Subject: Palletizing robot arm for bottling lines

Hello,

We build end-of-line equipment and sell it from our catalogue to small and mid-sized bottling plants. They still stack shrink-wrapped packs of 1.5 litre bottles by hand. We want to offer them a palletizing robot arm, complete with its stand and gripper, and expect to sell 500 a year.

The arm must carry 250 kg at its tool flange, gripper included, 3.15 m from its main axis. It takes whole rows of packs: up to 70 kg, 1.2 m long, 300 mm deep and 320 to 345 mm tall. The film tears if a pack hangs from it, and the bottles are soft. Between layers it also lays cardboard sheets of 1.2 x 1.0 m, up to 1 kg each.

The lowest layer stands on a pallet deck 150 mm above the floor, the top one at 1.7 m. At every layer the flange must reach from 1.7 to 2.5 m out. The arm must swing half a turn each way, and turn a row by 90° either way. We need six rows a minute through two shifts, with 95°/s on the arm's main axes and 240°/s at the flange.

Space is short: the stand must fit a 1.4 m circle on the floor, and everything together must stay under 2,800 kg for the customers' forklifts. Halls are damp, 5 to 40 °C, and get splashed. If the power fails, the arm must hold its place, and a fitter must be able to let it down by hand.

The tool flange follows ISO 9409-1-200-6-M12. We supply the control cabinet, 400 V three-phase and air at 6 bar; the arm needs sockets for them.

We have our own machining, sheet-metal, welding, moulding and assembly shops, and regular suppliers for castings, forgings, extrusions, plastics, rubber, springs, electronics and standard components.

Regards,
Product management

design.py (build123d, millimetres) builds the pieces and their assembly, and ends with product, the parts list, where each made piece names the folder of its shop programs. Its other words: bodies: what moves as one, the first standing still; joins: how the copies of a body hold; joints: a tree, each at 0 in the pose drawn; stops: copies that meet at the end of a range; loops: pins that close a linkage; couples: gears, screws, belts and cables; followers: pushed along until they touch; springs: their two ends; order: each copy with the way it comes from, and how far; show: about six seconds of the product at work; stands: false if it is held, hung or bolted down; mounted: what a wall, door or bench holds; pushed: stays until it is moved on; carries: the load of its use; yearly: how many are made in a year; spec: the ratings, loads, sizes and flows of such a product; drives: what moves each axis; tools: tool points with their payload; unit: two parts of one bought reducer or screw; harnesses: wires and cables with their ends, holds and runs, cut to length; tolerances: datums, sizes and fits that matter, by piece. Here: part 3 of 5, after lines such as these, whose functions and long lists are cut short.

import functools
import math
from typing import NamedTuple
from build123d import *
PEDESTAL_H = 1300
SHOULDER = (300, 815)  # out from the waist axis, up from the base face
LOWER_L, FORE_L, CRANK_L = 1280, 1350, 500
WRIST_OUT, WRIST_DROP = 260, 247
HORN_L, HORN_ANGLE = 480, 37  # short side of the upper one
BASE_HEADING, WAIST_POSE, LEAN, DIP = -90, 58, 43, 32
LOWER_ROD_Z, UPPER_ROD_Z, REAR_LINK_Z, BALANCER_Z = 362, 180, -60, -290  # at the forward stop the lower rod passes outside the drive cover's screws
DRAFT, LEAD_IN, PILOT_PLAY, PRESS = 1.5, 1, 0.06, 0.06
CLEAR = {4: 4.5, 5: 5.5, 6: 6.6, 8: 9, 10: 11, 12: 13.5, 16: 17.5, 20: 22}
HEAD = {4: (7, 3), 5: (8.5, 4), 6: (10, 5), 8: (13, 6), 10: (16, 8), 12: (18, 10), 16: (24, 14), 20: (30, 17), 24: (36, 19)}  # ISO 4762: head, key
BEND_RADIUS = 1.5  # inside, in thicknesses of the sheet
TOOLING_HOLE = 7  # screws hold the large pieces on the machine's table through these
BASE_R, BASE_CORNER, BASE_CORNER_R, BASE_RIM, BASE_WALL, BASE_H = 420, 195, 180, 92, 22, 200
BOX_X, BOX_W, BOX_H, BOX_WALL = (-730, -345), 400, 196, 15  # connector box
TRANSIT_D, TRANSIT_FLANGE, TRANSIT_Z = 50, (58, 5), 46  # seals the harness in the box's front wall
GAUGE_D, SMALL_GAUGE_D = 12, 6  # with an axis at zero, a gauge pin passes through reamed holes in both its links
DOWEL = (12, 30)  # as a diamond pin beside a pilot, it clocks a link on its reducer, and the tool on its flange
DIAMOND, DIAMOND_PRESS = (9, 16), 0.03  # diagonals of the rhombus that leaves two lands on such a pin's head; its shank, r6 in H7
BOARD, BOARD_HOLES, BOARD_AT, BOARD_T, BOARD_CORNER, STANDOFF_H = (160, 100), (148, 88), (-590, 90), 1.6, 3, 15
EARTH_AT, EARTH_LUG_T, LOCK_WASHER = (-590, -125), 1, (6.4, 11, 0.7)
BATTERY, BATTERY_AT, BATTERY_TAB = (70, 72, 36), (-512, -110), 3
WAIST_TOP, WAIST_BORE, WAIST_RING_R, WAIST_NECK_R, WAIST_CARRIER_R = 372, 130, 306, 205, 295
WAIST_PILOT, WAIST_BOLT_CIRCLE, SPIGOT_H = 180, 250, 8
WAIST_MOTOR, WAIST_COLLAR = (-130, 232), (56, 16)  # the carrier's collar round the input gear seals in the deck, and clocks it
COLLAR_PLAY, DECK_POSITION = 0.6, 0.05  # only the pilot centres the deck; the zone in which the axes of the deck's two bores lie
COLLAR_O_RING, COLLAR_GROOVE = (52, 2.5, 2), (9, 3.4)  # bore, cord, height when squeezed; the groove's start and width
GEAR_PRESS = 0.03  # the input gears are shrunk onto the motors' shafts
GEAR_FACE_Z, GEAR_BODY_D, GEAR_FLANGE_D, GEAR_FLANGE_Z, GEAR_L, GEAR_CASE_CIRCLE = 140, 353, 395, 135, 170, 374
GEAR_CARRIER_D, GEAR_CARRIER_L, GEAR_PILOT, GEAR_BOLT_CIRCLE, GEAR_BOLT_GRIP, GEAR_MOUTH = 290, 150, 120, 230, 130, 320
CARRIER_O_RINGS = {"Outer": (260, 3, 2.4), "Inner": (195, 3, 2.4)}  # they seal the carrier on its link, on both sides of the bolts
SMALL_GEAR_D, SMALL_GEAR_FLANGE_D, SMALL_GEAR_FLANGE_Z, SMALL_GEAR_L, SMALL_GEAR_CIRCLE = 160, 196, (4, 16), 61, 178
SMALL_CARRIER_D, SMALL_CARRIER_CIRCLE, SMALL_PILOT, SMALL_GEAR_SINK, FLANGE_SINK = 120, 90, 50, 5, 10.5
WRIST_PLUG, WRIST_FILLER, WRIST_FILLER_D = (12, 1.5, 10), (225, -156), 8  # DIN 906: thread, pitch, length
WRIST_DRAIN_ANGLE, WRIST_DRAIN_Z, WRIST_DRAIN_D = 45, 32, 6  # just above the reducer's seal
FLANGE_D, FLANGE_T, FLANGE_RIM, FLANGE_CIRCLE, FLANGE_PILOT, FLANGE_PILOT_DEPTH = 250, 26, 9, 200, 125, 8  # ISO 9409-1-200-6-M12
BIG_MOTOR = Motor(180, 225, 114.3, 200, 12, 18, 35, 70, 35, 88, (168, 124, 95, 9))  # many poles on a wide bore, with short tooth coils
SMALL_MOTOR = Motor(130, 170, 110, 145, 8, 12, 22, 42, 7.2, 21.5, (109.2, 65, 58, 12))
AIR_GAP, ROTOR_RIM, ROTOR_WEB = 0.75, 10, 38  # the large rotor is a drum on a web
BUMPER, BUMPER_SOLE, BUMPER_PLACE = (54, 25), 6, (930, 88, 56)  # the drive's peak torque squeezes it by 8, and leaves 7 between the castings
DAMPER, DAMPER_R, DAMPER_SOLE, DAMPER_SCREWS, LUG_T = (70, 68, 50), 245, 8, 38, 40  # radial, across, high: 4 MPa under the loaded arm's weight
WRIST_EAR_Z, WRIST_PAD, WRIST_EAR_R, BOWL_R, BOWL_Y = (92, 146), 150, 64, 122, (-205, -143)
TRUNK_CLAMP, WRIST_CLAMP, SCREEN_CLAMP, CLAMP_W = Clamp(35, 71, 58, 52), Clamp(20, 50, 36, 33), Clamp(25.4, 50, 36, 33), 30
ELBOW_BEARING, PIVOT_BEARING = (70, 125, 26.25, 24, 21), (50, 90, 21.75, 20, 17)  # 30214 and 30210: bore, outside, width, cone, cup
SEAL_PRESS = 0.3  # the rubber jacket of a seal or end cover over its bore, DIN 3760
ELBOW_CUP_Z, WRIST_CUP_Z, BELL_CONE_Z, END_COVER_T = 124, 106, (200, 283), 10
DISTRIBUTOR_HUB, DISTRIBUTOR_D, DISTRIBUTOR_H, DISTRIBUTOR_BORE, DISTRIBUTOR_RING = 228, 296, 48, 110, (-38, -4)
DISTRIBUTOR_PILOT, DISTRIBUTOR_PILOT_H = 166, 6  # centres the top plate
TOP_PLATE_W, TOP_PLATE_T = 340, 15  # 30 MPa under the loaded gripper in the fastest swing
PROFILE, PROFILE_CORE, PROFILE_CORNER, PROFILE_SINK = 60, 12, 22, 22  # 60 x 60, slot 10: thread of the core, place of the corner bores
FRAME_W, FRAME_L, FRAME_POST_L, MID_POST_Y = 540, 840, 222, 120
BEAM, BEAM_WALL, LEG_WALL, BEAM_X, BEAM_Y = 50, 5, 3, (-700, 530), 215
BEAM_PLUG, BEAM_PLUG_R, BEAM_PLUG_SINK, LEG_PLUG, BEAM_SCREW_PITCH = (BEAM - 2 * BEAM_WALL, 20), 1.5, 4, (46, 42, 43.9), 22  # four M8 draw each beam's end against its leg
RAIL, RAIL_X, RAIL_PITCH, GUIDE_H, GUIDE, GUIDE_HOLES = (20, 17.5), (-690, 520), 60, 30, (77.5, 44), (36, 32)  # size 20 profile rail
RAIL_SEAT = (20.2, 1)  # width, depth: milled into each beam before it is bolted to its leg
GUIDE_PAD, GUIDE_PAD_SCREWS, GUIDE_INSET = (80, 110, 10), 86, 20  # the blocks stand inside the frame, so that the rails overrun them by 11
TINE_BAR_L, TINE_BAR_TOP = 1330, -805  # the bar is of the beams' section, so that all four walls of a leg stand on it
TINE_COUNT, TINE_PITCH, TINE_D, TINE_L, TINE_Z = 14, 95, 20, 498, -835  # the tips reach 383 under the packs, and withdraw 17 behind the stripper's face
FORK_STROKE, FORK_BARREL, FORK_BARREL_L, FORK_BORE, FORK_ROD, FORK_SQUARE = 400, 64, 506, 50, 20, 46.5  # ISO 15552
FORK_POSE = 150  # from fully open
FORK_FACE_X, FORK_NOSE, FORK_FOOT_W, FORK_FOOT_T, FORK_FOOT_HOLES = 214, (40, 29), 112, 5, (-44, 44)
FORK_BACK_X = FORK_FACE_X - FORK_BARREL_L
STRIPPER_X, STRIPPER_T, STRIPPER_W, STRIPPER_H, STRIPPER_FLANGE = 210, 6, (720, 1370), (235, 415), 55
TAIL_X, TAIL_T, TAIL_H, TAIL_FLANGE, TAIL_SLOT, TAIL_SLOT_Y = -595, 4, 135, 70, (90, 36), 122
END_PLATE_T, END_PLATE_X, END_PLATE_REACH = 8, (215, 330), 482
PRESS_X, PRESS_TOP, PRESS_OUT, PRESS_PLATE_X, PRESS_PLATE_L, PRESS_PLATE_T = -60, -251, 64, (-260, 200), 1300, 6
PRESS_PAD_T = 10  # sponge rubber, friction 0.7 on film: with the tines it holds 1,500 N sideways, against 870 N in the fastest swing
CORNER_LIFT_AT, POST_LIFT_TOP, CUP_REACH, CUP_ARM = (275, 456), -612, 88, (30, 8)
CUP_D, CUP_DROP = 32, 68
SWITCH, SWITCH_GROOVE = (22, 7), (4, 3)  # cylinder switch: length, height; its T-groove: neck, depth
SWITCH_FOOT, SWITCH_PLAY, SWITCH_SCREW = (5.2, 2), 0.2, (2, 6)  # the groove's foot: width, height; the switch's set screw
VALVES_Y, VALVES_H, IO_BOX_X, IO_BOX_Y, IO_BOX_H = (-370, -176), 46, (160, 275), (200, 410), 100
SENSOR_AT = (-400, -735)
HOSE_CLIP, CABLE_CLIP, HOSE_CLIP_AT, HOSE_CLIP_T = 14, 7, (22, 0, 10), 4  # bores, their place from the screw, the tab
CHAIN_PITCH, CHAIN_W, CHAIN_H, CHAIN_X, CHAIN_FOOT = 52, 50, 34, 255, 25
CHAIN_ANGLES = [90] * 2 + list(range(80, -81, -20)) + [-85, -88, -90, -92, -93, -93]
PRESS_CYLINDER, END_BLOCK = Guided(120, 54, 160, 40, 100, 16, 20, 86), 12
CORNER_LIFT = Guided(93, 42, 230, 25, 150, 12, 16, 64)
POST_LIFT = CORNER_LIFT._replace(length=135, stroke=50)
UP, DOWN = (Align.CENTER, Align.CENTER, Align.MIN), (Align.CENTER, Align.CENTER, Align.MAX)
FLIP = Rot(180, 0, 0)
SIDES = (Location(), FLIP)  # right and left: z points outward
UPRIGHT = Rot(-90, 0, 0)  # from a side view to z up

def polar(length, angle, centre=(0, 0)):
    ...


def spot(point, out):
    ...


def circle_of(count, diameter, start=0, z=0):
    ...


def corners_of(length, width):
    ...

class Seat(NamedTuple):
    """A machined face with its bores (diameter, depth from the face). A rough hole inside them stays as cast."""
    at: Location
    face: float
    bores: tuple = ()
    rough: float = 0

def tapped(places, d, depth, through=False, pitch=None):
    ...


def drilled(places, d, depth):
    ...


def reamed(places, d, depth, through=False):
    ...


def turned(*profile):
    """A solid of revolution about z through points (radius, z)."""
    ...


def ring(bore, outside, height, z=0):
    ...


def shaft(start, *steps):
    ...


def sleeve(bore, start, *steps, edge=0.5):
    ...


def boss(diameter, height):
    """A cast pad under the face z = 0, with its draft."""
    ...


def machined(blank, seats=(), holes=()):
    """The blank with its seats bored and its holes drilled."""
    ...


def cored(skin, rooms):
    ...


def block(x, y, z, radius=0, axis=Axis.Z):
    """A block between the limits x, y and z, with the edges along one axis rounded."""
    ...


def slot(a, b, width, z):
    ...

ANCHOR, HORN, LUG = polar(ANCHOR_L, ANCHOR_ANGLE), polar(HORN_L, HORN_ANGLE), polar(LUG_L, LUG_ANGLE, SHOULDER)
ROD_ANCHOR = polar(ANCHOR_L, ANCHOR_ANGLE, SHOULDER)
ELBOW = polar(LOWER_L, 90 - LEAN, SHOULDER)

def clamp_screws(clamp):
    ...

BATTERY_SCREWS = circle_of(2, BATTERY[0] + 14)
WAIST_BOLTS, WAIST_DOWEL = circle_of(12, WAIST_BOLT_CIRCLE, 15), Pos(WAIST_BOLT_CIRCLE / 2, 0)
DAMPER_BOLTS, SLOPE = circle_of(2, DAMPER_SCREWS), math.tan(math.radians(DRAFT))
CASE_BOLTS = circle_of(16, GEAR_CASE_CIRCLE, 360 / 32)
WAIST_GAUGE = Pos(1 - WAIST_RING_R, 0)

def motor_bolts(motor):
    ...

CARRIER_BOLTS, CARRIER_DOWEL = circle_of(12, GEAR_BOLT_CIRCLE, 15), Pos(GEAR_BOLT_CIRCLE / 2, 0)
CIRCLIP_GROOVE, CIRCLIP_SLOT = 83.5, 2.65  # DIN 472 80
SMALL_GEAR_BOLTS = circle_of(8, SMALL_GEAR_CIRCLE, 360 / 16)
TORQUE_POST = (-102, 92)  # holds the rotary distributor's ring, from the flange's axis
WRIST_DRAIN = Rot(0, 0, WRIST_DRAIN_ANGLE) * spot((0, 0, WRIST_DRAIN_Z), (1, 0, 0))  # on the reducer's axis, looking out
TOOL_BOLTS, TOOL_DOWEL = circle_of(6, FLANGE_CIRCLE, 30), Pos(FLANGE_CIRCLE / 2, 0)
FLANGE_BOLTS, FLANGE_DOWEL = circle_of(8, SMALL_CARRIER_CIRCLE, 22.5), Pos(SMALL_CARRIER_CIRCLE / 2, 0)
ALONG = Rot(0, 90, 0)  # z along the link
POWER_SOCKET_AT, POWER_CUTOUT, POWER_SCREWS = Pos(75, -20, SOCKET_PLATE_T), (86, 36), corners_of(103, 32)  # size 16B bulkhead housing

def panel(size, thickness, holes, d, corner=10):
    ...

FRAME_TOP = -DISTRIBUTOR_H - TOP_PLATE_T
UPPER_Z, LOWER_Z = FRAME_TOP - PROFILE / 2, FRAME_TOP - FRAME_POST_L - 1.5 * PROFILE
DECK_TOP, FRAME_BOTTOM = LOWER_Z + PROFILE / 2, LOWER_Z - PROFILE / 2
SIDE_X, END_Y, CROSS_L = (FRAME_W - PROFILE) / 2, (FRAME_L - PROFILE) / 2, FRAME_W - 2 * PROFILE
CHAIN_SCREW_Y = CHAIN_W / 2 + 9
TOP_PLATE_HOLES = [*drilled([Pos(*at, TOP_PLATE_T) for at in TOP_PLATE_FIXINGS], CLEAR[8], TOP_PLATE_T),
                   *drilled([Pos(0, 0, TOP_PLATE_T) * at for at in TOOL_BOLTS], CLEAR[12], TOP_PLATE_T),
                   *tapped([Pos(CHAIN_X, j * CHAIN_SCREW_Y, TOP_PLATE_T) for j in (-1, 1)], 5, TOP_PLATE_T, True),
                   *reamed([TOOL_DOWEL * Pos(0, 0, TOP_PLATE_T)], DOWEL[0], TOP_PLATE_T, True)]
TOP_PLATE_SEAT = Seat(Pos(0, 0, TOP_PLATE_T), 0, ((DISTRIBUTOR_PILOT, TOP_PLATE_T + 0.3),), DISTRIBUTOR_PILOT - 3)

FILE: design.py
def top_plate_blank():
    return panel((FRAME_W, TOP_PLATE_W), TOP_PLATE_T, [Location()], TOP_PLATE_SEAT.rough, 6)


def make_top_plate():
    return machined(top_plate_blank(), [TOP_PLATE_SEAT], TOP_PLATE_HOLES)


END_PLATE_FIXINGS, LIFT_SCREW_X = (-170, 20, 170), 18


def make_end_plate():
    """It lies under a cross rail, and reaches out to carry a corner lift."""
    inner, outer, (x0, x1) = END_Y - PROFILE / 2 + 4, FRAME_L / 2, END_PLATE_X
    with BuildPart() as part:
        with BuildSketch() as plan:
            Polygon((-FRAME_W / 2, inner), (x1, inner), (x1, END_PLATE_REACH), (x0, END_PLATE_REACH), (x0, outer), (-FRAME_W / 2, outer), align=None)
            fillet(plan.vertices(), 6)
            with Locations(*[(x, END_Y) for x in END_PLATE_FIXINGS], *[(CORNER_LIFT_AT[0] + i * LIFT_SCREW_X, CORNER_LIFT_AT[1]) for i in (-1, 1)]):
                Circle(CLEAR[8] / 2, mode=Mode.SUBTRACT)
        extrude(amount=END_PLATE_T)
    return part.part


def bend_outside(thickness):
    return (BEND_RADIUS + 1) * thickness


def folded(leg, thickness, width, flange, holes, d):
    """A sheet bracket: the leg lies on z = 0 toward -y, and the flange stands up along y = 0."""
    t, bend = thickness, bend_outside(thickness)
    with BuildPart() as part:
        extrude(leg, amount=t)
        with BuildSketch(Plane.YZ):
            with BuildLine():
                RadiusArc((-bend, 0), (0, bend), -bend)
                Polyline((0, bend), (0, flange), (-t, flange), (-t, bend))
                RadiusArc((-t, bend), (-bend, t), bend - t)
                Line((-bend, t), (-bend, 0))
            make_face()
        extrude(amount=width / 2, both=True)
    return machined(part.part, holes=drilled([spot((x, 0, z), (0, 1, 0)) for x, z in holes], d, t))


STRIPPER_FIXINGS = (-320, -180, 0, 180, 320)
STRIPPER_HOLES = tapped([Pos(SENSOR_AT[0], SENSOR_AT[1] - FRAME_BOTTOM, STRIPPER_T)], 18, STRIPPER_T, True, 1)


def stripper_plate_blank():
    (neck, skirt), (step, height) = STRIPPER_W, STRIPPER_H
    side = [(skirt / 2, -height), (skirt / 2, -step), (neck / 2, -step), (neck / 2, -bend_outside(STRIPPER_T))]
    with BuildSketch() as leg:
        Polygon(*side, *[(-x, y) for x, y in side[::-1]], align=None)
        fillet(leg.vertices().sort_by(Axis.Y)[:6], 8)
    return folded(leg.sketch, STRIPPER_T, neck, STRIPPER_FLANGE, [(y, SIDE_X - STRIPPER_X) for y in STRIPPER_FIXINGS], CLEAR[8])


def make_stripper_plate():
    return machined(stripper_plate_blank(), holes=STRIPPER_HOLES)


TAIL_SCREWS = (30, 55)


def make_tail_plate():
    width = 2 * BEAM_Y + BEAM
    with BuildSketch() as leg:
        with Locations((0, -TAIL_H)):
            Rectangle(width, TAIL_H - bend_outside(TAIL_T), align=(Align.CENTER, Align.MIN))
        fillet(leg.vertices().group_by(Axis.Y)[0], 8)
        with Locations(*[(i * TAIL_SLOT_Y, -TAIL_H / 2 - 5) for i in (-1, 1)]):
            SlotOverall(*TAIL_SLOT, rotation=90, mode=Mode.SUBTRACT)
    return folded(leg.sketch, TAIL_T, width, TAIL_FLANGE, [(i * BEAM_Y, z) for i in (-1, 1) for z in TAIL_SCREWS], CLEAR[5])


FORK_SCREWS, FORK_FEET_X = corners_of(FORK_SQUARE, FORK_SQUARE), (FORK_FACE_X, FORK_BACK_X - FORK_FOOT_T)


def make_cylinder_foot():
    """One at each end of the fork's cylinder, with a pair of holes for either side rail; the other holes are those of ISO 15552, bore 50."""
    height, reaches = BEAM_Z - DECK_TOP, [rail - foot for rail, foot in zip((SIDE_X, -SIDE_X), FORK_FEET_X)]
    with BuildSketch() as leg:
        with Locations((0, -bend_outside(FORK_FOOT_T))):
            Rectangle(FORK_FOOT_W, height + FORK_BARREL / 2 + 5 - bend_outside(FORK_FOOT_T), align=(Align.CENTER, Align.MAX))
        fillet(leg.vertices().group_by(Axis.Y)[0], 8)
        with Locations((0, -height)):
            Circle(FORK_NOSE[0] / 2 + 0.5, mode=Mode.SUBTRACT)
            with Locations(*FORK_SCREWS):
                Circle(CLEAR[8] / 2, mode=Mode.SUBTRACT)
    return folded(leg.sketch, FORK_FOOT_T, FORK_FOOT_W, max(reaches) + 14, [(y, reach) for y in FORK_FOOT_HOLES for reach in reaches], CLEAR[8])


PRESS_Y = END_Y - PROFILE / 2 - PRESS_CYLINDER.thick / 2
PRESS_PLATE, PRESS_PLATE_MID = (PRESS_PLATE_X[1] - PRESS_PLATE_X[0], PRESS_PLATE_L), sum(PRESS_PLATE_X) / 2
PRESS_PLATE_SCREWS = [Pos(PRESS_X - PRESS_PLATE_MID, 0) * at for at in corners_of(2 * LIFT_SCREW_X, 2 * PRESS_Y)]


def make_press_plate():
    return panel(PRESS_PLATE, PRESS_PLATE_T, PRESS_PLATE_SCREWS, CLEAR[8], 20)


def make_press_pad():
    """It covers half the plate, whose screws lie deep in its holes."""
    return panel((PRESS_PLATE[0], PRESS_PLATE_L / 2), PRESS_PAD_T, [Pos(0, -PRESS_PLATE_L / 4) * at for at in PRESS_PLATE_SCREWS[1::2]], 18, 20)


CUP_ARM_HOLES = tapped([Pos(CUP_REACH, 0, CUP_ARM[1])], 16, CUP_ARM[1], True, 1)


def cup_arm_blank():
    return machined(slot((-28, 0), (CUP_REACH, 0), CUP_ARM[0], (0, CUP_ARM[1])), holes=drilled(circle_of(2, 2 * LIFT_SCREW_X, 0, CUP_ARM[1]), CLEAR[8], CUP_ARM[1]))


def make_cup_arm():
    return machined(cup_arm_blank(), holes=CUP_ARM_HOLES)


GUIDE_PAD_SINK, GUIDE_PAD_FIXINGS = 5.5, [Pos(GUIDE_INSET, 0) * at for at in circle_of(2, GUIDE_PAD_SCREWS, 90)]
GUIDE_PAD_HOLES = [*drilled([at * FLIP for at in corners_of(*GUIDE_HOLES)], CLEAR[5], GUIDE_PAD[2]), *drilled([at * FLIP for at in GUIDE_PAD_FIXINGS], CLEAR[8], GUIDE_PAD[2])]


def make_guide_pad():
    with BuildPart() as part:
        with Locations((GUIDE_INSET / 2, 0)):
            Box(*GUIDE_PAD, align=UP)
        with GridLocations(*GUIDE_HOLES, 2, 2):
            Cylinder(5, GUIDE_PAD_SINK, align=UP, mode=Mode.SUBTRACT)
    return machined(part.part, holes=GUIDE_PAD_HOLES)


# ================================================================ fork carriage: box sections along x; legs, tie and tine bar are one flat weldment
BEAM_Z, GUIDE_X = DECK_TOP + GUIDE_PAD[2] + GUIDE_H - RAIL_SEAT[1] + BEAM / 2, SIDE_X - GUIDE_INSET
LEG_X, LEG_FACE, LEG_TOP, TIE_L = BEAM_X[1] + BEAM / 2, BEAM_X[1] + BEAM, BEAM_Z + BEAM / 2, 2 * BEAM_Y - BEAM
LEG_L = LEG_TOP - TINE_BAR_TOP
RAIL_HOLES_X = [sum(RAIL_X) / 2 + RAIL_PITCH * (k - 9.5) for k in range(20)]
TINE_YS = [(k - (TINE_COUNT - 1) / 2) * TINE_PITCH for k in range(TINE_COUNT)]
LEG_SCREWS = [(drop, y) for drop in (30, 105) for y in (-13, 13)]  # below the top of a lift, and across it
CHAIN_PIVOTS = [(CHAIN_X, CHAIN_FOOT - DISTRIBUTOR_H)]
for chain_angle in CHAIN_ANGLES:
    CHAIN_PIVOTS.append(polar(CHAIN_PITCH, chain_angle, CHAIN_PIVOTS[-1]))
BEAM_HOLES = [*tapped([Pos(x, 0, RAIL_SEAT[1] - BEAM / 2) * FLIP for x in RAIL_HOLES_X], 5, BEAM_WALL - RAIL_SEAT[1], True),
              *tapped([Pos(TAIL_X + x, 0, BEAM / 2) for x in TAIL_SCREWS], 5, BEAM_WALL, True)]
TIE_CLIP_DROP = 12
BEAM_TOOLING_HOLES = drilled([Pos(x, 15.5, BEAM / 2) for x in (-650, -280, 100, 480)], TOOLING_HOLE, BEAM)  # they drain the section too
TIE_HOLES = [*drilled([spot((0, BEAM / 2, 0), (0, 1, 0))], CLEAR[12], BEAM_WALL), *drilled([spot((0, -BEAM / 2, 0), (0, -1, 0))], 20, BEAM_WALL),
             *tapped([spot((-HOSE_CLIP_AT[0], -BEAM / 2, -TIE_CLIP_DROP), (0, -1, 0))], 5, BEAM_WALL, True),
             *tapped([Pos(j * CHAIN_SCREW_Y, LEG_X - CHAIN_PIVOTS[-1][0], BEAM / 2) for j in (-1, 1)], 5, BEAM_WALL, True)]
LEG_HOLES = [hole for drop, y in LEG_SCREWS for side, d in zip(SIDES, (CLEAR[6], 12))
             for hole in drilled([Pos(LEG_TOP - POST_LIFT_TOP + drop, y) * side * Pos(0, 0, BEAM / 2)], d, LEG_WALL)]
BEAM_SCREWS = corners_of(BEAM_SCREW_PITCH, BEAM_SCREW_PITCH)  # the joint stays shut to twice the 400 N m that packs and press put on it
BEAM_PLUG_HOLES = tapped(BEAM_SCREWS, 8, BEAM_PLUG[1], True)
LEG_TOP_HOLES, LEG_PLUG_HOLES = (drilled([Pos(BEAM / 2, 0, thick / 2) * at for at in BEAM_SCREWS], CLEAR[8], thick) for thick in (BEAM, LEG_PLUG[2]))
TINE_BAR_HOLES = [hole for y in TINE_YS for way, d in ((1, TINE_D + 0.5), (-1, CLEAR[8]))
                  for hole in drilled([spot((y, way * BEAM / 2, TINE_Z - TINE_BAR_TOP + BEAM / 2), (0, way, 0))], d, BEAM_WALL)]
TINE_HOLES = tapped([FLIP], 8, 22)


def box_section(size, wall, start, end):
    with BuildPart() as part:
        with BuildSketch(Plane.YZ.offset(start)):
            RectangleRounded(size, size, wall + 1)
            RectangleRounded(size - 2 * wall, size - 2 * wall, 1, mode=Mode.SUBTRACT)
        extrude(amount=end - start)
    return part.part


def make_carriage_beam():
    seat = block(BEAM_X, (-RAIL_SEAT[0] / 2, RAIL_SEAT[0] / 2), (-BEAM, RAIL_SEAT[1] - BEAM / 2))
    return machined(cored(box_section(BEAM, BEAM_WALL, *BEAM_X), [seat]), holes=BEAM_HOLES + BEAM_TOOLING_HOLES)


def make_beam_plug():
    with BuildPart() as part:
        Box(BEAM_PLUG[0], *BEAM_PLUG, align=DOWN)
        fillet(part.edges().filter_by(Axis.Z), BEAM_PLUG_R)
    return machined(part.part, holes=BEAM_PLUG_HOLES)


def make_leg_plug():
    """It caps the leg, and keeps the screws from crushing it."""
    with BuildPart() as part:
        Box(*LEG_PLUG, align=(Align.MIN, Align.CENTER, Align.CENTER))
    return machined(part.part, holes=LEG_PLUG_HOLES)


def make_carriage_tie():
    return machined(box_section(BEAM, BEAM_WALL, -TIE_L / 2, TIE_L / 2), holes=TIE_HOLES)


def make_carriage_leg():
    return machined(box_section(BEAM, LEG_WALL, 0, LEG_L), holes=LEG_HOLES + LEG_TOP_HOLES)


def make_tine_bar():
    return machined(box_section(BEAM, BEAM_WALL, -TINE_BAR_L / 2, TINE_BAR_L / 2), holes=TINE_BAR_HOLES)


def make_tine():
    r = TINE_D / 2
    return machined(turned((0, 0), (r - 0.5, 0), (r, 0.5), (r, TINE_L - 20), (r - 5, TINE_L), (0, TINE_L)), holes=TINE_HOLES)


# ================================================================ bought: fasteners, bearings and seals
def hexagon(across, z0, z1):
    with BuildPart() as part:
        with BuildSketch(Plane.XY.offset(z0)):
            RegularPolygon(across / 2, 6, major_radius=False)
        extrude(amount=z1 - z0)
    return part.part


def united(*shapes):
    with BuildPart() as part:
        add(list(shapes))
    return part.part


def make_screw(d, length):
    head, key = HEAD[d]
    blank = turned((0, -length), (d / 2 - 0.6, -length), (d / 2, 0.6 - length), (d / 2, 0), (head / 2, 0), (head / 2, 0.9 * d), (0.44 * head, d), (0, d))
    return cored(blank, [hexagon(key, 0.45 * d, d)])


def screw_head(d):
    """Of a screw that belongs to a bought unit."""
    return cored(shaft(-1, (HEAD[d][0], d)), [hexagon(HEAD[d][1], 0.45 * d, d)])


def make_button_screw(length):
    return cored(turned((0, -length), (4, -length), (4, 0), (7, 0), (7, 0.7), (6, 2.4), (3.2, 4.4), (0, 4.4)), [hexagon(5, 1.8, 5)])


SET_SCREW_L = 16


def make_set_screw(d=8, length=SET_SCREW_L):
    point = 0.075 * d
    return cored(turned((0, -length), (d / 2 - point, -length), (d / 2, point - length), (d / 2, 0), (0, 0)), [hexagon(d / 2, -0.75 * d, 1)])


def make_diamond_pin():
    """The round shank is pressed in below z = 0. The head bears only on its lands, across x, the line to the pilot."""
    (d, length), (narrow, wide) = DOWEL, DIAMOND
    with BuildPart() as part:
        add(shaft(-length / 2, (d + DIAMOND_PRESS, 0), (d - PILOT_PLAY, length / 2)))
        with BuildSketch():
            Circle(wide)
            Polygon((narrow / 2, 0), (0, wide / 2), (-narrow / 2, 0), (0, -wide / 2), align=None, mode=Mode.SUBTRACT)
        extrude(amount=length / 2, mode=Mode.SUBTRACT)
    return part.part


def make_lock_washer():
    with BuildPart() as part:
        add(ring(*LOCK_WASHER))
        with PolarLocations(LOCK_WASHER[1] / 2, 12):
            Box(2.6, 0.5, 3, mode=Mode.SUBTRACT)
    return part.part


def make_tine_bolt():
    return united(shaft(-20, (8, 1)), hexagon(13, 0, 5.3))


STANDOFF_M = 4  # both threads, major diameter
STANDOFF_PITCH = 0.7  # thread pitch
STANDOFF_STUD = 8  # stud length
STANDOFF_AF = 7  # width across flats
STANDOFF_DEPTH = 8  # female thread depth


def make_standoff():
    with BuildPart() as standoff:
        Cylinder(0.59 * STANDOFF_AF, STANDOFF_H, align=UP)
        chamfer(standoff.edges().filter_by(GeomType.CIRCLE), 0.08 * STANDOFF_AF)  # turned ends, which cut the hexagon's corners
        with BuildSketch():
            RegularPolygon(STANDOFF_AF / 2, 6, major_radius=False, rotation=30)
        extrude(amount=STANDOFF_H, mode=Mode.INTERSECT)
        with Locations((0, 0, STANDOFF_H)):
            Cylinder(STANDOFF_M / 2, STANDOFF_DEPTH, align=DOWN, mode=Mode.SUBTRACT)  # female thread, at its major diameter
        Cylinder(STANDOFF_M / 2 - 0.65 * STANDOFF_PITCH, 1.5 * STANDOFF_PITCH, align=DOWN)  # undercut
        with Locations((0, 0, -1.5 * STANDOFF_PITCH)):
            Cylinder(STANDOFF_M / 2, STANDOFF_STUD - 1.5 * STANDOFF_PITCH, align=DOWN)  # stud
        chamfer(standoff.edges().group_by(Axis.Z)[0], 0.6 * STANDOFF_PITCH)
    return standoff.part


def make_slot_nut():
    side = [(5, -7.5), (7.5, -5), (7.5, 0), (4.85, 0), (4.85, 1.8)]
    with BuildPart() as part:
        with BuildSketch(Plane.YZ):
            Polygon(*side, *[(-y, z) for y, z in side[::-1]], align=None)
        extrude(amount=11, both=True)
        Cylinder(4, 20, mode=Mode.SUBTRACT)
    return part.part


def make_oil_plug():
    return cored(shaft(-14, (20, 0), (25, 4)), [hexagon(10, -3.5, 5)])


def make_wrist_plug():
    return cored(shaft(-WRIST_PLUG[2], (WRIST_PLUG[0], 0)), [hexagon(6, -5, 1)])


def make_damper():
    """Polyurethane cast onto a steel sole, on which the screws bear."""
    a, b, height = DAMPER
    with BuildPart() as part:
        add(block((-a / 2, a / 2), (-b / 2, b / 2), (0, height), 8))
        fillet(part.edges().group_by(Axis.Z)[-1], 4)
    return machined(part.part, [Seat(at * Pos(0, 0, height), 0, ((HEAD[8][0] + 1, height - DAMPER_SOLE), (CLEAR[8], height + 1))) for at in DAMPER_BOLTS])


def make_bumper():
    side, height = BUMPER
    with BuildPart() as part:
        add(block((-side / 2, side / 2), (-side / 2, side / 2), (0, height), 8))
        fillet(part.edges().group_by(Axis.Z)[-1], 3)
    return machined(part.part, [Seat(Pos(0, 0, height), 0, ((HEAD[8][0] + 1, height - BUMPER_SOLE), (CLEAR[8], height + 1)))])


def make_locknut(size):
    thread, outside, height, _ = size
    with BuildPart() as part:
        add(turned((thread / 2, 0), (outside / 2 - 4, 0), (outside / 2, 2.5), (outside / 2, height), (thread / 2, height)))
        with PolarLocations(outside / 2, 4):
            Box(5, 6, 3 * height, mode=Mode.SUBTRACT)
    return part.part


def raceway(size, z):
    return size[0] / 2 + 0.29 * (size[1] - size[0]) + z * math.tan(math.radians(16))


def make_cup(size):
    return turned((raceway(size, 0), 0), (size[1] / 2, 0), (size[1] / 2, size[4]), (raceway(size, size[4]), size[4]))


def make_cone(size):
    """The inner ring with its rollers as one band."""
    bore, _, width, cone, cup = size
    low, rib = width - cone, raceway(size, 0) - 2
    return turned((bore / 2, low), (rib - 3, low), (raceway(size, low + 1) - 0.04, low + 1), (raceway(size, cup) - 0.04, cup), (rib, cup + 2), (rib, width), (bore / 2, width))


def spherical_ring(d, width, sphere):
    """A ring between the diameter d and a spherical raceway."""
    lip = math.sqrt(sphere ** 2 - width ** 2) / 2
    with BuildPart() as part:
        with BuildSketch(Plane.XZ):
            with BuildLine():
                Polyline((lip, 0), (d / 2, 0), (d / 2, width), (lip, width))
                ThreePointArc((lip, width), (sphere / 2, width / 2), (lip, 0))
            make_face()
        revolve(axis=Axis.Z)
    return part.part


def make_outer_ring(size):
    return spherical_ring(size[1], size[2], size[1] - 7)


def make_inner_ring(size):
    """With its two rows of rollers as one band."""
    return spherical_ring(size[0], size[2], size[1] - 7.06)


def make_seal(size):
    r, outside, width = size[0] / 2, (size[1] + SEAL_PRESS) / 2, size[2]
    return turned((r + 1, 0), (outside, 0), (outside, width), (outside - 2, width), (outside - 2, 2), (r + 3, 2), (r + 3, width - 1), (r, width - 1), (r, width - 3))


def make_end_cover():
    r = (PIVOT_BEARING[1] + SEAL_PRESS) / 2
    return turned((0, -2), (r - 3, -2), (r - 3, -END_COVER_T), (r, -END_COVER_T), (r, 0), (0, 0))


CIRCLIP_T = 2.5  # ring thickness
CIRCLIP_LUG = 8.5  # height of the lugs, across the ring
CIRCLIP_B = 7  # ring's width opposite the gap
CIRCLIP_HOLE = 3  # plier holes
CIRCLIP_GAP = 10.0  # gap between the lugs, fitted


def make_circlip():
    outer = CIRCLIP_GROOVE / 2  # it presses on the groove's floor
    reach, across = outer - CIRCLIP_LUG + CIRCLIP_HOLE, CIRCLIP_GAP / 2 + CIRCLIP_HOLE  # a plier hole from the middle of the ring, and of the gap
    turn = math.asin(across / reach)
    with BuildPart() as ring:
        with BuildSketch() as flat:
            Circle(outer + CIRCLIP_B)
            with Locations((0, -0.2 * CIRCLIP_B)):
                Circle(outer - 0.8 * CIRCLIP_B, mode=Mode.SUBTRACT)  # off centre: the ring thins towards its lugs
            with Locations(Location((0, 0, 0), (0, 0, math.degrees(turn)))):
                with Locations((-CIRCLIP_GAP / 4, -outer)):
                    Rectangle(2 * CIRCLIP_HOLE + CIRCLIP_GAP / 2, 2 * CIRCLIP_LUG)
            mirror(about=Plane.YZ)
            Circle(outer, mode=Mode.INTERSECT)
            Rectangle(CIRCLIP_GAP, 2 * outer, align=(Align.CENTER, Align.MAX), mode=Mode.SUBTRACT)
            fillet(flat.vertices(), 0.2 * CIRCLIP_B)
            with Locations(*[(side * across, -reach * math.cos(turn)) for side in (-1, 1)]):
                Circle(CIRCLIP_HOLE / 2, mode=Mode.SUBTRACT)  # for the pliers
        extrude(amount=CIRCLIP_T)
    return ring.part


O_RING, MOTOR_O_RING = (335, 3, 2.4), (106, 4, 3)  # bore, cord, height when squeezed


def make_o_ring(size):
    with BuildPart() as part:
        Torus((size[0] + size[1]) / 2, size[1] / 2)
    return part.part


# ================================================================ bought: servomotors, z = 0 on the flange, the shaft toward -z
MOTOR_PILOT_L = 5


def motor_sockets(m):
    """The mouths of the power socket and of the socket for resolver and brake."""
    if m is BIG_MOTOR:
        return [spot((x, -m.square / 2 - 26, 0.88 * m.length), (0, -1, 0)) for x in (-22, 22)]
    return [spot((x, -m.square / 2 - 36, 0.72 * m.length), (0, -0.6, -0.8)) for x in (-16, 16)]


def motor_section(m):
    with BuildSketch() as section:
        Rectangle(m.square - 2, m.square - 2)
        chamfer(section.vertices(), m.square / 6)
        fillet(section.vertices(), m.square / 15)
        with Locations(*motor_bolts(m)):
            Circle(HEAD[m.screw][0] / 2 + 2, mode=Mode.SUBTRACT)
    return section.sketch


def make_motor_housing(m):
    with BuildPart() as part:
        add(panel((m.square, m.square), m.flange, motor_bolts(m), CLEAR[m.screw], 14))
        add(shaft(-MOTOR_PILOT_L, (m.pilot - PILOT_PLAY, 2)))
        extrude(motor_section(m), amount=0.78 * m.length)
        add([shaft(m.flange, (m.stator[0], 0.6 * m.length)), shaft(0.68 * m.length - 1, (0.84 * m.square, m.length)), shaft(-8, (2 * m.shaft, m.length))], mode=Mode.SUBTRACT)
    return part.part


def make_motor_cover(m):
    start, reach = 0.78 * m.length, 8 if m is BIG_MOTOR else 40
    with BuildPart() as part:
        extrude(Pos(0, 0, start) * motor_section(m), amount=m.length - start)
        add(block((-m.square / 4, m.square / 4), (-m.square / 2 - reach, 0), (start + 2, m.length - 2), 6))
        add([at * shaft(-26, (0.13 * m.square, 0)) for at in motor_sockets(m)])
        add([at * screw_head(5 if m is BIG_MOTOR else 4) for at in circle_of(4, 0.9 * m.square, 45, m.length - 1)])
        add(shaft(start - 2, (0.84 * m.square, m.length - 4)), mode=Mode.SUBTRACT)
    return part.part


def motor_stack(m):
    """Where the laminations start and end, in the middle of their room."""
    middle, length = (m.flange + 0.6 * m.length) / 2, m.stator[2]
    return middle - length / 2, middle + length / 2


def make_motor_stator(m):
    (a, b), r, gap, turns = motor_stack(m), m.stator[0] / 2, m.stator[1] / 2, m.stator[3]
    return turned((gap + 4, a - turns), (r - 8, a - turns), (r - 8, a), (r, a), (r, b), (r - 8, b), (r - 8, b + turns), (gap + 4, b + turns), (gap, b), (gap, a))


def make_motor_rotor(m):
    (a, b), d = motor_stack(m), m.stator[1] - 2 * AIR_GAP
    blank = shaft(-m.shaft_l, (m.shaft, a), (d, b), (m.shaft, 0.83 * m.length), (16, 0.94 * m.length))
    depth = (b - a - ROTOR_WEB) / 2
    pockets = [ring(m.shaft + ROTOR_RIM, d - 2 * ROTOR_RIM, depth, z) for z in (a, b - depth)] if m is BIG_MOTOR else []
    return cored(blank, [*pockets, block((0.4 * m.shaft, m.shaft), (-m.shaft, m.shaft), (-m.shaft_l - 1, -0.3 * m.shaft_l))])


def make_motor_bearing(m):
    return ring(m.shaft + 0.04, 2 * m.shaft, 0.06 * m.length)


def make_motor_brake(m):
    return sleeve(m.shaft + 1, 0.68 * m.length - 1, (0.72 * m.square, 0.79 * m.length), (0.6 * m.square, 0.81 * m.length), (0.72 * m.square, 0.84 * m.length))


def make_motor_resolver(m):
    return ring(17, 52, 0.09 * m.length, 0.84 * m.length)


# ================================================================ bought: cycloidal reducers
def make_input_gear(m):
    """Its bore has the flat of the motor's shaft."""
    end = -1.78 * m.shaft_l if m is BIG_MOTOR else -1.45 * m.shaft_l
    socket = cored(shaft(-m.shaft_l, (m.shaft - GEAR_PRESS, 0)), [block((0.4 * m.shaft, m.shaft), (-m.shaft, m.shaft), (end, 1))])
    return cored(shaft(end, (m.shaft, -m.shaft_l - 8), (m.shaft + 12, -0.35 * m.shaft_l)), [socket])


WAIST_H = WAIST_TOP - BASE_H
WAIST_DRAIN = Rot(0, 0, -75) * spot((WAIST_NECK_R + 2, 0, 30), (1, 0, 0))
WAIST_CASE_THREADS = tapped([at * FLIP for at in WAIST_BOLTS], 16, 28) + tapped([WAIST_DRAIN], 20, 17, pitch=1.5)
WAIST_CARRIER_THREADS = tapped([Pos(0, 0, WAIST_H) * at for at in WAIST_BOLTS], 16, 30)
SMALL_CARRIER_THREADS = tapped([at * FLIP for at in FLANGE_BOLTS], 10, 22)


def make_waist_case():
    bore, pilot, inner = WAIST_BORE / 2, (WAIST_PILOT - PILOT_PLAY) / 2, WAIST_CARRIER_R + 0.1
    with BuildPart() as part:
        add(turned((bore + 4, -SPIGOT_H), (pilot, -SPIGOT_H), (pilot, 0), (WAIST_NECK_R, 0), (WAIST_NECK_R, 56), (WAIST_NECK_R + 12, 66), (WAIST_RING_R - 4, 66), (WAIST_RING_R, 70),
                   (WAIST_RING_R, WAIST_H - 4), (inner, WAIST_H - 4), (inner, 90), (170, 90), (170, 44), (bore, 44), (bore, -4)))
        with Locations((0, 0, 72)), PolarLocations(WAIST_RING_R, 24):  # ribs, drilled for stops that shorten the waist's travel
            Box(16, 40, WAIST_H - 76, align=UP)
            with Locations((8, 0, 34)):
                Cylinder(8, 28, rotation=(0, 90, 0), mode=Mode.SUBTRACT)
        add(WAIST_DRAIN * boss(30, 8))
    pins = [*reamed([WAIST_DOWEL * FLIP], DOWEL[0], DOWEL[1] / 2 + 1), *reamed([WAIST_GAUGE * Pos(0, 0, WAIST_H - 4)], SMALL_GAUGE_D, 15)]
    return machined(part.part, holes=WAIST_CASE_THREADS + pins)


def make_waist_carrier():
    blank = sleeve(WAIST_BORE, 44.1, (339.8, 90.1), (2 * WAIST_CARRIER_R, WAIST_H), (WAIST_PILOT - PILOT_PLAY, WAIST_H + SPIGOT_H))
    (d, height), (start, width), at = WAIST_COLLAR, COLLAR_GROOVE, Pos(*WAIST_MOTOR, WAIST_H)
    collar = cored(shaft(-4, (d - COLLAR_PLAY, height)), [ring(COLLAR_O_RING[0], d + 2, width, start)])
    return machined(united(blank, at * collar), [Seat(at * Pos(0, 0, height), 0, ((BIG_MOTOR.shaft + 14, 74 + height),))], WAIST_CARRIER_THREADS)


def make_arm_case():
    with BuildPart() as part:
        add(sleeve(GEAR_CARRIER_D + 0.1, 6, (GEAR_BODY_D - PILOT_PLAY, GEAR_FLANGE_Z), (GEAR_FLANGE_D, GEAR_L)))
        add([ring(200, GEAR_MOUTH, 30, GEAR_CARRIER_L), ring(O_RING[0] - 1, O_RING[0] + 7, 4, GEAR_L - O_RING[2])], mode=Mode.SUBTRACT)
    return machined(part.part, holes=drilled([Pos(0, 0, GEAR_L) * at for at in CASE_BOLTS], CLEAR[12], GEAR_L - GEAR_FLANGE_Z))


def make_arm_carrier():
    top = Pos(0, 0, GEAR_CARRIER_L)
    seats = [Seat(top, 0, ((BIG_MOTOR.shaft + 13, 74),)), *(Seat(top * at, 0, ((26, GEAR_CARRIER_L - GEAR_BOLT_GRIP), (CLEAR[16], GEAR_CARRIER_L + 1))) for at in CARRIER_BOLTS)]
    grooves = [ring(bore - 1, bore + 7, depth) for bore, _, depth in CARRIER_O_RINGS.values()]
    return machined(cored(shaft(-SPIGOT_H, (GEAR_PILOT - PILOT_PLAY, 0), (GEAR_CARRIER_D, GEAR_CARRIER_L)), grooves), seats, reamed([CARRIER_DOWEL * FLIP], DOWEL[0], DOWEL[1] / 2 + 1))


def make_wrist_case():
    low, high = SMALL_GEAR_FLANGE_Z
    blank = sleeve(SMALL_CARRIER_D + 0.1, low, (SMALL_GEAR_FLANGE_D, high), (SMALL_GEAR_D - PILOT_PLAY, SMALL_GEAR_L))
    sinks = [Seat(Pos(0, 0, low) * at * FLIP, 0, ((HEAD[8][0] + 0.6, SMALL_GEAR_SINK),)) for at in SMALL_GEAR_BOLTS]
    drain = drilled([WRIST_DRAIN * Pos(0, 0, SMALL_GEAR_D / 2)], WRIST_DRAIN_D, (SMALL_GEAR_D - SMALL_CARRIER_D) / 2)
    return machined(blank, sinks, drain + drilled([Pos(0, 0, high) * at for at in SMALL_GEAR_BOLTS], CLEAR[8], high - low))

def make_wrist_carrier():
    blank = shaft(-5, (SMALL_PILOT - PILOT_PLAY, 0), (SMALL_CARRIER_D, SMALL_GEAR_L - 4))
    pins = reamed([FLANGE_DOWEL * FLIP], DOWEL[0], DOWEL[1] / 2 + 1)
    return machined(blank, [Seat(Pos(0, 0, SMALL_GEAR_L - 4), 0, ((SMALL_MOTOR.shaft + 13, 44),))], SMALL_CARRIER_THREADS + pins)


# ================================================================ bought: sockets, clamps and buttons
def make_power_socket():
    a, b = POWER_CUTOUT
    body = united(panel((115, 44), 4, POWER_SCREWS, CLEAR[4], 4), block((-46, 46), (-21, 21), (4, 29), 5), block((1 - a / 2, a / 2 - 1), (1 - b / 2, b / 2 - 1), (-18, 0), 3))
    return cored(body, [block((-42, 42), (-17, 17), (12, 30), 3)])


def make_round_socket(thread, outside, length):
    return cored(united(shaft(-20, (thread, 1), (outside, length)), hexagon(thread + 5, 0, 5)), [shaft(8, (outside - 4, length + 2))])


def make_clamp(c):  # its two halves are drawn as one
    with BuildPart() as part:
        add(panel((CLAMP_W, c.length), c.height, clamp_screws(c), CLEAR[6], 8))
        with Locations((0, 0, c.height / 2)):
            Cylinder(c.bore / 2, CLAMP_W, rotation=(0, 90, 0), mode=Mode.SUBTRACT)
    return part.part


def make_clip(bore, screw):  # it opens to take the hoses, and is drawn shut
    with BuildPart() as part:
        add(block((-9, HOSE_CLIP_AT[0]), (-8, 8), (0, HOSE_CLIP_T), 3))
        with Locations(Pos(*HOSE_CLIP_AT) * UPRIGHT):
            Cylinder(HOSE_CLIP / 2 + 2.5, 14)
            Cylinder(bore / 2, 20, mode=Mode.SUBTRACT)
        Cylinder(CLEAR[screw] / 2, 20, mode=Mode.SUBTRACT)
    return part.part


def make_cable_transit():  # it is split, and closes round the harness, whose cables are potted there; drawn as one
    return sleeve(TRUNK_CLAMP.bore, -BOX_WALL, (TRANSIT_D + 2 * SEAL_PRESS, 0), TRANSIT_FLANGE)


def make_battery():
    a, b, height = BATTERY
    return united(block((-a / 2, a / 2), (-b / 2, b / 2), (0, height), 4), panel((a + 28, 24), BATTERY_TAB, BATTERY_SCREWS, CLEAR[4], 4))


def make_release_button():
    return turned((0, -26), (8, -26), (8, 0), (9.5, 0), (9, 2), (6, 2), (6, 4), (0, 4))


# ================================================================ bought: gripper units
NIPPLE = (13, 14)  # push-in fitting for 8 mm hose: across, long


def nipples(mouths):
    return [at * shaft(-NIPPLE[1] - 4, (NIPPLE[0], 0)) for at in mouths]


RING_PORTS = [Rot(0, 0, angle) * Pos(DISTRIBUTOR_D / 2 + 57, 0) for angle in (-128, 60)]  # elbows for air and bus
HUB_PORTS = [spot((0, j * 70, -DISTRIBUTOR_H - NIPPLE[1]), (0, 0, -1)) for j in (-1, 1)]
HUB_DOWEL = TOOL_DOWEL * Pos(0, 0, -DISTRIBUTOR_H) * FLIP


def make_distributor_hub():
    steps = (DISTRIBUTOR_PILOT - PILOT_PLAY, -DISTRIBUTOR_H), (DISTRIBUTOR_HUB, 0), (FLANGE_PILOT - PILOT_PLAY, DISTRIBUTOR_PILOT_H)
    blank = united(sleeve(DISTRIBUTOR_BORE, -DISTRIBUTOR_H - DISTRIBUTOR_PILOT_H, *steps), *nipples(HUB_PORTS))
    return machined(blank, holes=drilled(TOOL_BOLTS, CLEAR[12], DISTRIBUTOR_H) + reamed([TOOL_DOWEL, HUB_DOWEL], DOWEL[0], DOWEL[1] / 2 + 1))


def make_distributor_ring():
    (low, high), top = DISTRIBUTOR_RING, WRIST_DROP + BOWL_Y[0]
    blank = united(sleeve(DISTRIBUTOR_HUB + 0.1, low, (DISTRIBUTOR_D, high)), Pos(*TORQUE_POST) * shaft(high - 2, (18, top)), *nipples(RING_PORTS),
                   *(at * block((-68, 8), (-8, 8), (-NIPPLE[1] - 16, -NIPPLE[1]), 5) for at in RING_PORTS))
    return machined(blank, holes=drilled([Pos(*TORQUE_POST, top)], CLEAR[8], top - low))


def rail_bar(start, end, play=0):
    w, h = RAIL[0] / 2 + play, RAIL[1] + play
    side = [(w, -play), (w, 8), (w - 2.7, 10), (w - 2.7, 12), (w, 14), (w, h)]
    with BuildPart() as part:
        with BuildSketch(Plane.YZ.offset(start)):
            Polygon(*side, *[(-y, z) for y, z in side[::-1]], align=None)
        extrude(amount=end - start)
    return part.part


RAIL_SINK = 8.5
GUIDE_THREADS = tapped([Pos(0, 0, GUIDE_H) * at for at in corners_of(*GUIDE_HOLES)], 5, 7)


def make_guide_rail():
    return machined(rail_bar(*RAIL_X), [Seat(Pos(x, 0, RAIL[1]), 0, ((9.5, RAIL_SINK), (6, RAIL[1] + 1))) for x in RAIL_HOLES_X])


def make_guide_block():
    length, width = GUIDE
    return machined(cored(block((-length / 2, length / 2), (-width / 2, width / 2), (4.6, GUIDE_H), 2), [rail_bar(-length, length, 0.1)]), holes=GUIDE_THREADS)


FORK_CAP_THREADS = tapped([spot((x, 0, 0), (i, 0, 0)) * at for i, x in ((-1, FORK_BACK_X), (1, FORK_FACE_X)) for at in FORK_SCREWS], 8, 17)
FORK_PORTS = [Pos(FORK_FACE_X - x, 0, FORK_BARREL / 2 + NIPPLE[1]) for x in (18, FORK_BARREL_L - 18)]
FORK_PISTON = (FORK_FACE_X - 66, FORK_FACE_X - 40)  # with the fork fully open
FORK_SWITCHES = [Pos(sum(FORK_PISTON) / 2 - x, FORK_BARREL / 2 - 2 - SWITCH_GROOVE[1]) * UPRIGHT for x in (0, FORK_STROKE)]
FORK_ROD_THREAD = tapped([spot((LEG_X - BEAM / 2, 0, 0), (1, 0, 0))], 12, 26)


def switch_groove(length):
    """Along x, with its floor on z = 0."""
    with BuildPart() as part:
        Box(length, SWITCH_GROOVE[0], 2 * SWITCH_GROOVE[1], align=UP)
        Box(length, *SWITCH_FOOT, align=UP)
    return part.part


def make_fork_cylinder():
    """x is the gripper's."""
    h, back, nose = FORK_BARREL / 2, FORK_BACK_X, FORK_FACE_X + FORK_NOSE[1]
    with BuildPart() as part:
        add(block((back, FORK_FACE_X), (2 - h, h - 2), (2 - h, h - 2), 12, Axis.X))
        add([block(x, (-h, h), (-h, h), 6, Axis.X) for x in ((back, back + 36), (FORK_FACE_X - 36, FORK_FACE_X))] + nipples(FORK_PORTS))
        add(Pos(back + FORK_BARREL_L / 2, h - 2 - SWITCH_GROOVE[1]) * UPRIGHT * switch_groove(FORK_BARREL_L), mode=Mode.SUBTRACT)
        add(ALONG * shaft(FORK_FACE_X - 2, (FORK_NOSE[0], nose)))
        add(ALONG * shaft(FORK_PISTON[0] - FORK_STROKE, (FORK_BORE, FORK_PISTON[1]), (FORK_ROD + 0.1, nose + 2)), mode=Mode.SUBTRACT)
    return machined(part.part, holes=FORK_CAP_THREADS)


def make_fork_rod():
    return machined(ALONG * shaft(FORK_PISTON[0] - FORK_POSE, (FORK_BORE - 0.1, FORK_PISTON[1] - FORK_POSE), (FORK_ROD, LEG_X - BEAM / 2)), holes=FORK_ROD_THREAD)


END_BLOCK_THREADS = tapped([at * FLIP for at in circle_of(2, 2 * LIFT_SCREW_X, 0, -END_BLOCK)], 8, END_BLOCK - 1, True)
PRESS_PORTS = [Pos(x, 0, PRESS_CYLINDER.length + NIPPLE[1]) for x in (22, -22)]
PRESS_MOUNTS = [spot((x, PRESS_CYLINDER.thick / 2, LOWER_Z - PRESS_TOP + PRESS_CYLINDER.length), (0, 1, 0)) for x in (-26.5, 26.5)]
CORNER_LIFT_PORT = spot((CORNER_LIFT.width / 2 + NIPPLE[1], 0, CORNER_LIFT.length - 22), (1, 0, 0))
POST_LIFT_PORT = Pos(12, 0, POST_LIFT.length + NIPPLE[1])
CORNER_LIFT_THREADS = tapped(circle_of(2, 2 * LIFT_SCREW_X, 0, CORNER_LIFT.length), 8, 15)
POST_LIFT_THREADS = tapped([spot((-POST_LIFT.width / 2, y, POST_LIFT.length - drop), (-1, 0, 0)) for drop, y in LEG_SCREWS], 6, 12)


def guided_body(g, ports, holes):
    """z = 0 is the face that the rods come out of."""
    with BuildPart() as part:
        add([block((-g.width / 2, g.width / 2), (-g.thick / 2, g.thick / 2), (0, g.length), 3), *nipples(ports)])
        add(shaft(-2, (g.rod + 0.1, 15), (g.bore, 27 + g.stroke)), mode=Mode.SUBTRACT)
        with GridLocations(g.guide_pitch, 0, 2, 1):
            Cylinder(g.guide / 2 + 0.05, g.length, align=UP, mode=Mode.SUBTRACT)
        add([Pos(x, 0) * up_switch(g, side) * switch_groove(2 * g.length) for x in (0, -g.width / 4) for side in (-1, 1)], mode=Mode.SUBTRACT)
    return machined(part.part, holes=holes)


def spare_mounts(g):
    return drilled([spot((i * LIFT_SCREW_X, g.thick / 2, z), (0, 1, 0)) for i in (-1, 1) for z in (40, g.length - 55)], CLEAR[5], g.thick)


def up_switch(g, side):
    """In a groove of the face toward that side of y, over the retracted piston."""
    return Plane(origin=(g.width / 8, side * (g.thick / 2 - SWITCH_GROOVE[1]), 21 + g.stroke), x_dir=(0, 0, 1), z_dir=(0, side, 0)).location


SWITCH_THREAD = tapped([Pos(SWITCH[0] / 2 - 4, 0, SWITCH[1])], SWITCH_SCREW[0], SWITCH[1] - SWITCH_PLAY, True, 0.4)


def make_cylinder_switch():
    """It slides into the groove, and its set screw lifts its foot against the groove's lips."""
    (length, height), (wide, low) = SWITCH, SWITCH_FOOT
    with BuildPart() as part:
        with Locations((0, 0, SWITCH_PLAY)):
            Box(length, SWITCH_GROOVE[0], height - SWITCH_PLAY, align=UP)
            Box(length, wide - SWITCH_PLAY, low - SWITCH_PLAY, align=UP)
    return machined(part.part, holes=SWITCH_THREAD)


def make_guided_slide(g):
    with BuildPart() as part:
        add(block((1 - g.width / 2, g.width / 2 - 1), (2 - g.thick / 2, g.thick / 2 - 2), (-END_BLOCK, -1), 3))
        add(shaft(-3, (g.rod, 15 + g.stroke), (g.bore - 0.1, 27 + g.stroke)))
        add([at * shaft(-3, (g.guide, g.length - 4)) for at in circle_of(2, g.guide_pitch)])
    return machined(part.part, holes=END_BLOCK_THREADS)


CUP_PORT = Pos(0, 0, 40)


def make_cup_holder():
    """A sprung stem; z = 0 is the shoulder under its arm."""
    return united(shaft(16 - CUP_DROP, (10, -34), (16, 22), (NIPPLE[0], CUP_PORT.position.Z)), hexagon(22, -8, 0))


def make_suction_cup():
    r = CUP_D / 2
    return turned((0, 6), (r - 2, 0), (r, 0), (r - 6, 7), (r - 3, 11), (7, 16), (0, 16))


def make_pack_sensor():
    return united(shaft(-STRIPPER_T, (18, 2)), block((-20, 20), (-26, 22), (0, 42), 4))


VALVE_FEET, IO_BOX_FEET = (VALVES_Y[0] + 10, VALVES_Y[1] - 10), (IO_BOX_Y[0] + 25, IO_BOX_Y[1] - 60)
VALVES = ("press down", "press up", "corner lifts", "corner cups", "leg lifts", "leg cups", "fork", "supply")
VALVE_STATIONS = [VALVES_Y[0] + 34 + 18 * k for k in range(len(VALVES))]
VALVE_PORTS = [[spot((PROFILE / 2 - SIDE_X + 10 + NIPPLE[1], y, FRAME_TOP + z), (1, 0, 0)) for y in VALVE_STATIONS] for z in (14, 34)]
IO_BOX_PORTS = [spot((IO_BOX_X[0] - NIPPLE[1], IO_BOX_Y[0] + y, FRAME_TOP + 28), (-1, 0, 0)) for y in (40, 75)]
INPUTS = ("FORK_OUT", "FORK_IN", "LIFT3_UP", "LIFT4_UP", "PACK", "LIFT1_UP", "LIFT2_UP", "PRESS_UP")
INPUT_PORTS = {name: spot((IO_BOX_X[0] - 8, IO_BOX_Y[0] + 22 + 18 * k, FRAME_TOP + 56), (-1, 0, 0)) for k, name in enumerate(INPUTS)}


def make_valve_terminal():
    """A slice for each function. The fork's is a 5/2 valve; each of the others has twin outlets for a pair of cylinders or cups."""
    x = (-FRAME_W / 2, PROFILE / 2 - SIDE_X + 10)
    with BuildPart() as part:
        add(block(x, VALVES_Y, (FRAME_TOP, FRAME_TOP + 8), 4))
        add([block(x, (y - 8.5, y + 8.5), (FRAME_TOP + 2, FRAME_TOP + VALVES_H), 4, Axis.Y) for y in VALVE_STATIONS])
        add(nipples(VALVE_PORTS[0] + VALVE_PORTS[1]))
    return machined(part.part, holes=drilled([Pos(-SIDE_X, y, FRAME_TOP + 8) for y in VALVE_FEET], CLEAR[8], 8))


def make_io_box():
    top, (x0, x1), (y0, y1) = FRAME_TOP + IO_BOX_H, IO_BOX_X, IO_BOX_Y
    blank = united(block(IO_BOX_X, IO_BOX_Y, (FRAME_TOP, top - 16), 6), block((x0 - 2, x1 + 2), (y0 - 2, y1 + 2), (top - 16, top), 8), *nipples(IO_BOX_PORTS),
                   *(at * shaft(-10, (8, 0)) for at in INPUT_PORTS.values()), *(Pos(x, y, top - 1) * screw_head(4) for x in (x0 + 8, x1 - 8) for y in (y0 + 8, y1 - 8)))
    return machined(blank, [Seat(Pos(SIDE_X, y, top), 0, ((15, IO_BOX_H - 8), (CLEAR[8], IO_BOX_H + 1))) for y in IO_BOX_FEET])


def chain_cheeks(pivot, root, outer):
    """A link's two side plates from x = root to the pivot: the outer pair has holes, the inner pair pins."""
    w, h = CHAIN_W / 2, CHAIN_H / 2
    with BuildPart() as part:
        with BuildSketch(Plane.XY.offset(w - 3 if outer else w - 6.3)):
            with Locations((pivot, 0)):
                Circle(h)
            with Locations(((pivot + root) / 2, 0)):
                Rectangle(abs(pivot - root), CHAIN_H)
        extrude(amount=3)
        with Locations((pivot, 0, w)):
            Cylinder(5.15 if outer else 5, 4, align=DOWN, mode=Mode.SUBTRACT if outer else Mode.ADD)
        mirror(about=Plane.XY)
    return part.part


def make_chain_link():
    w, h, mid = CHAIN_W / 2, CHAIN_H / 2, CHAIN_PITCH / 2
    frame = cored(block((mid - 7, mid + 7), (-h, h), (-w, w)), [block((0, CHAIN_PITCH), (3 - h, h - 3), (6.3 - w, w - 6.3))])
    return united(frame, chain_cheeks(0, mid, True), chain_cheeks(CHAIN_PITCH, mid, False))


def make_chain_end(height, outer):
    """An end bracket, its pivot at the origin and its sole at x = height."""
    sole = block((height - 5, height), (-CHAIN_H / 2, CHAIN_H / 2), (-CHAIN_SCREW_Y - 8, CHAIN_SCREW_Y + 8), 4, Axis.X)
    holes = drilled([spot((height, 0, j * CHAIN_SCREW_Y), (1, 0, 0)) for j in (-1, 1)], CLEAR[5], 5)
    return machined(united(sole, chain_cheeks(0, height - 2, outer)), holes=holes)


BASE_AT = Pos(0, 0, PEDESTAL_H) * Rot(0, 0, BASE_HEADING)
TURRET_AT = BASE_AT * Rot(0, 0, WAIST_POSE) * Rot(90, 0, 0)


def link_at(point, angle=0, z=0):
    return TURRET_AT * Pos(*point, z) * Rot(0, 0, angle)


LOWER_AT, CRANK_AT, FORE_AT, BELL_AT = link_at(SHOULDER, 90 - LEAN), link_at(SHOULDER, 180 - DIP), link_at(ELBOW, -DIP), link_at(ELBOW)
REAR_AT = link_at(polar(CRANK_L, 180 - DIP, SHOULDER), 90 - LEAN, REAR_LINK_Z)
WRIST_AT = link_at(polar(FORE_L, -DIP, ELBOW))
LOWER_ROD_AT, UPPER_ROD_AT = link_at(ROD_ANCHOR, 90 - LEAN, LOWER_ROD_Z), link_at(polar(HORN_L, HORN_ANGLE, ELBOW), -DIP, UPPER_ROD_Z)
BALANCER_AT = link_at(ELBOW, math.degrees(math.atan2(LUG[1] - ELBOW[1], LUG[0] - ELBOW[0])), BALANCER_Z) * FLIP
CAN_AT = BALANCER_AT * ALONG
RING_AT = WRIST_AT * Pos(WRIST_OUT, -WRIST_DROP) * UPRIGHT
FLANGE_POSE = -BASE_HEADING - WAIST_POSE
TOOL_AT = RING_AT * Rot(0, 0, FLANGE_POSE)
CHAIN_AT = [TOOL_AT * Rot(90, 0, 0) * Pos(*pivot) * Rot(0, 0, angle) for pivot, angle in zip(CHAIN_PIVOTS, CHAIN_ANGLES + [-90])]
TURN = Rot(0, 0, 180)


def lift(z):
    return Pos(0, 0, z)


def point(frame, *p):
    return [round(v, 4) for v in (frame * Pos(*(p or (0, 0, 0)))).position]


def way(frame, *v):
    return [round(c, 7) for c in ((frame * Pos(*(v or (0, 0, 1)))).position - frame.position).normalized()]


# ================================================================ assembly: each copy's place, body and step, in the order of the work
# Screws and stubs go in with thread locker, which also seals those that reach a reducer's grease or the connector box
PLACES, BODIES, JOINS, STEPS, DRIVE_PARTS, SWITCHES = {}, {"base": []}, [], [[]], {}, {}


def copy_of(piece, body, at):
    PLACES.setdefault(piece, []).append(at)
    BODIES.setdefault(body, []).append(f"{piece}-{len(PLACES[piece])}")
    return BODIES[body][-1]


def step(copies, direction, travel):
    STEPS[-1].append({"put": copies, "from": direction, "travel": travel} if STEPS[-1] else {"put": copies})
    return copies


def put(piece, body, at, come=(0, 0, 1), travel=150, **joined):
    """One copy, which comes from that side of its own frame; press=, weld= name what it is joined to."""
    name = copy_of(piece, body, at)
    step([name], way(at, *come), travel)
    JOINS.extend([name, other, kind] for kind, others in joined.items() for other in ([others] if isinstance(others, str) else others))
    return name


def put_all(piece, body, places, come=(0, 0, 1), travel=150):
    """Many copies, one step for each direction."""
    steps = {}
    for at in places:
        steps.setdefault(tuple(round(c, 5) + 0 for c in way(at, *come)), []).append(copy_of(piece, body, at))
    return [name for direction, copies in steps.items() for name in step(copies, list(direction), travel)]


def put_unit(at, *parts, come=(0, 0, 1), travel=200):
    """The parts (piece, body, and a place if it differs) of one bought unit."""
    return step([copy_of(piece, body, *(own or [at])) for piece, body, *own in parts], way(at, *come), travel)


def screw(d, length, body, frame, places, grip=0):
    return put_all(f"Screw M{d}x{length}", body, [frame * at * lift(grip) for at in places], travel=length + 5 - min(grip, 0))


def begin_group():
    STEPS.append([])


def end_group(name, direction, travel=300):
    steps = STEPS.pop()
    STEPS[-1].append({"group": name, "steps": steps})
    step(["@" + name], direction, travel)
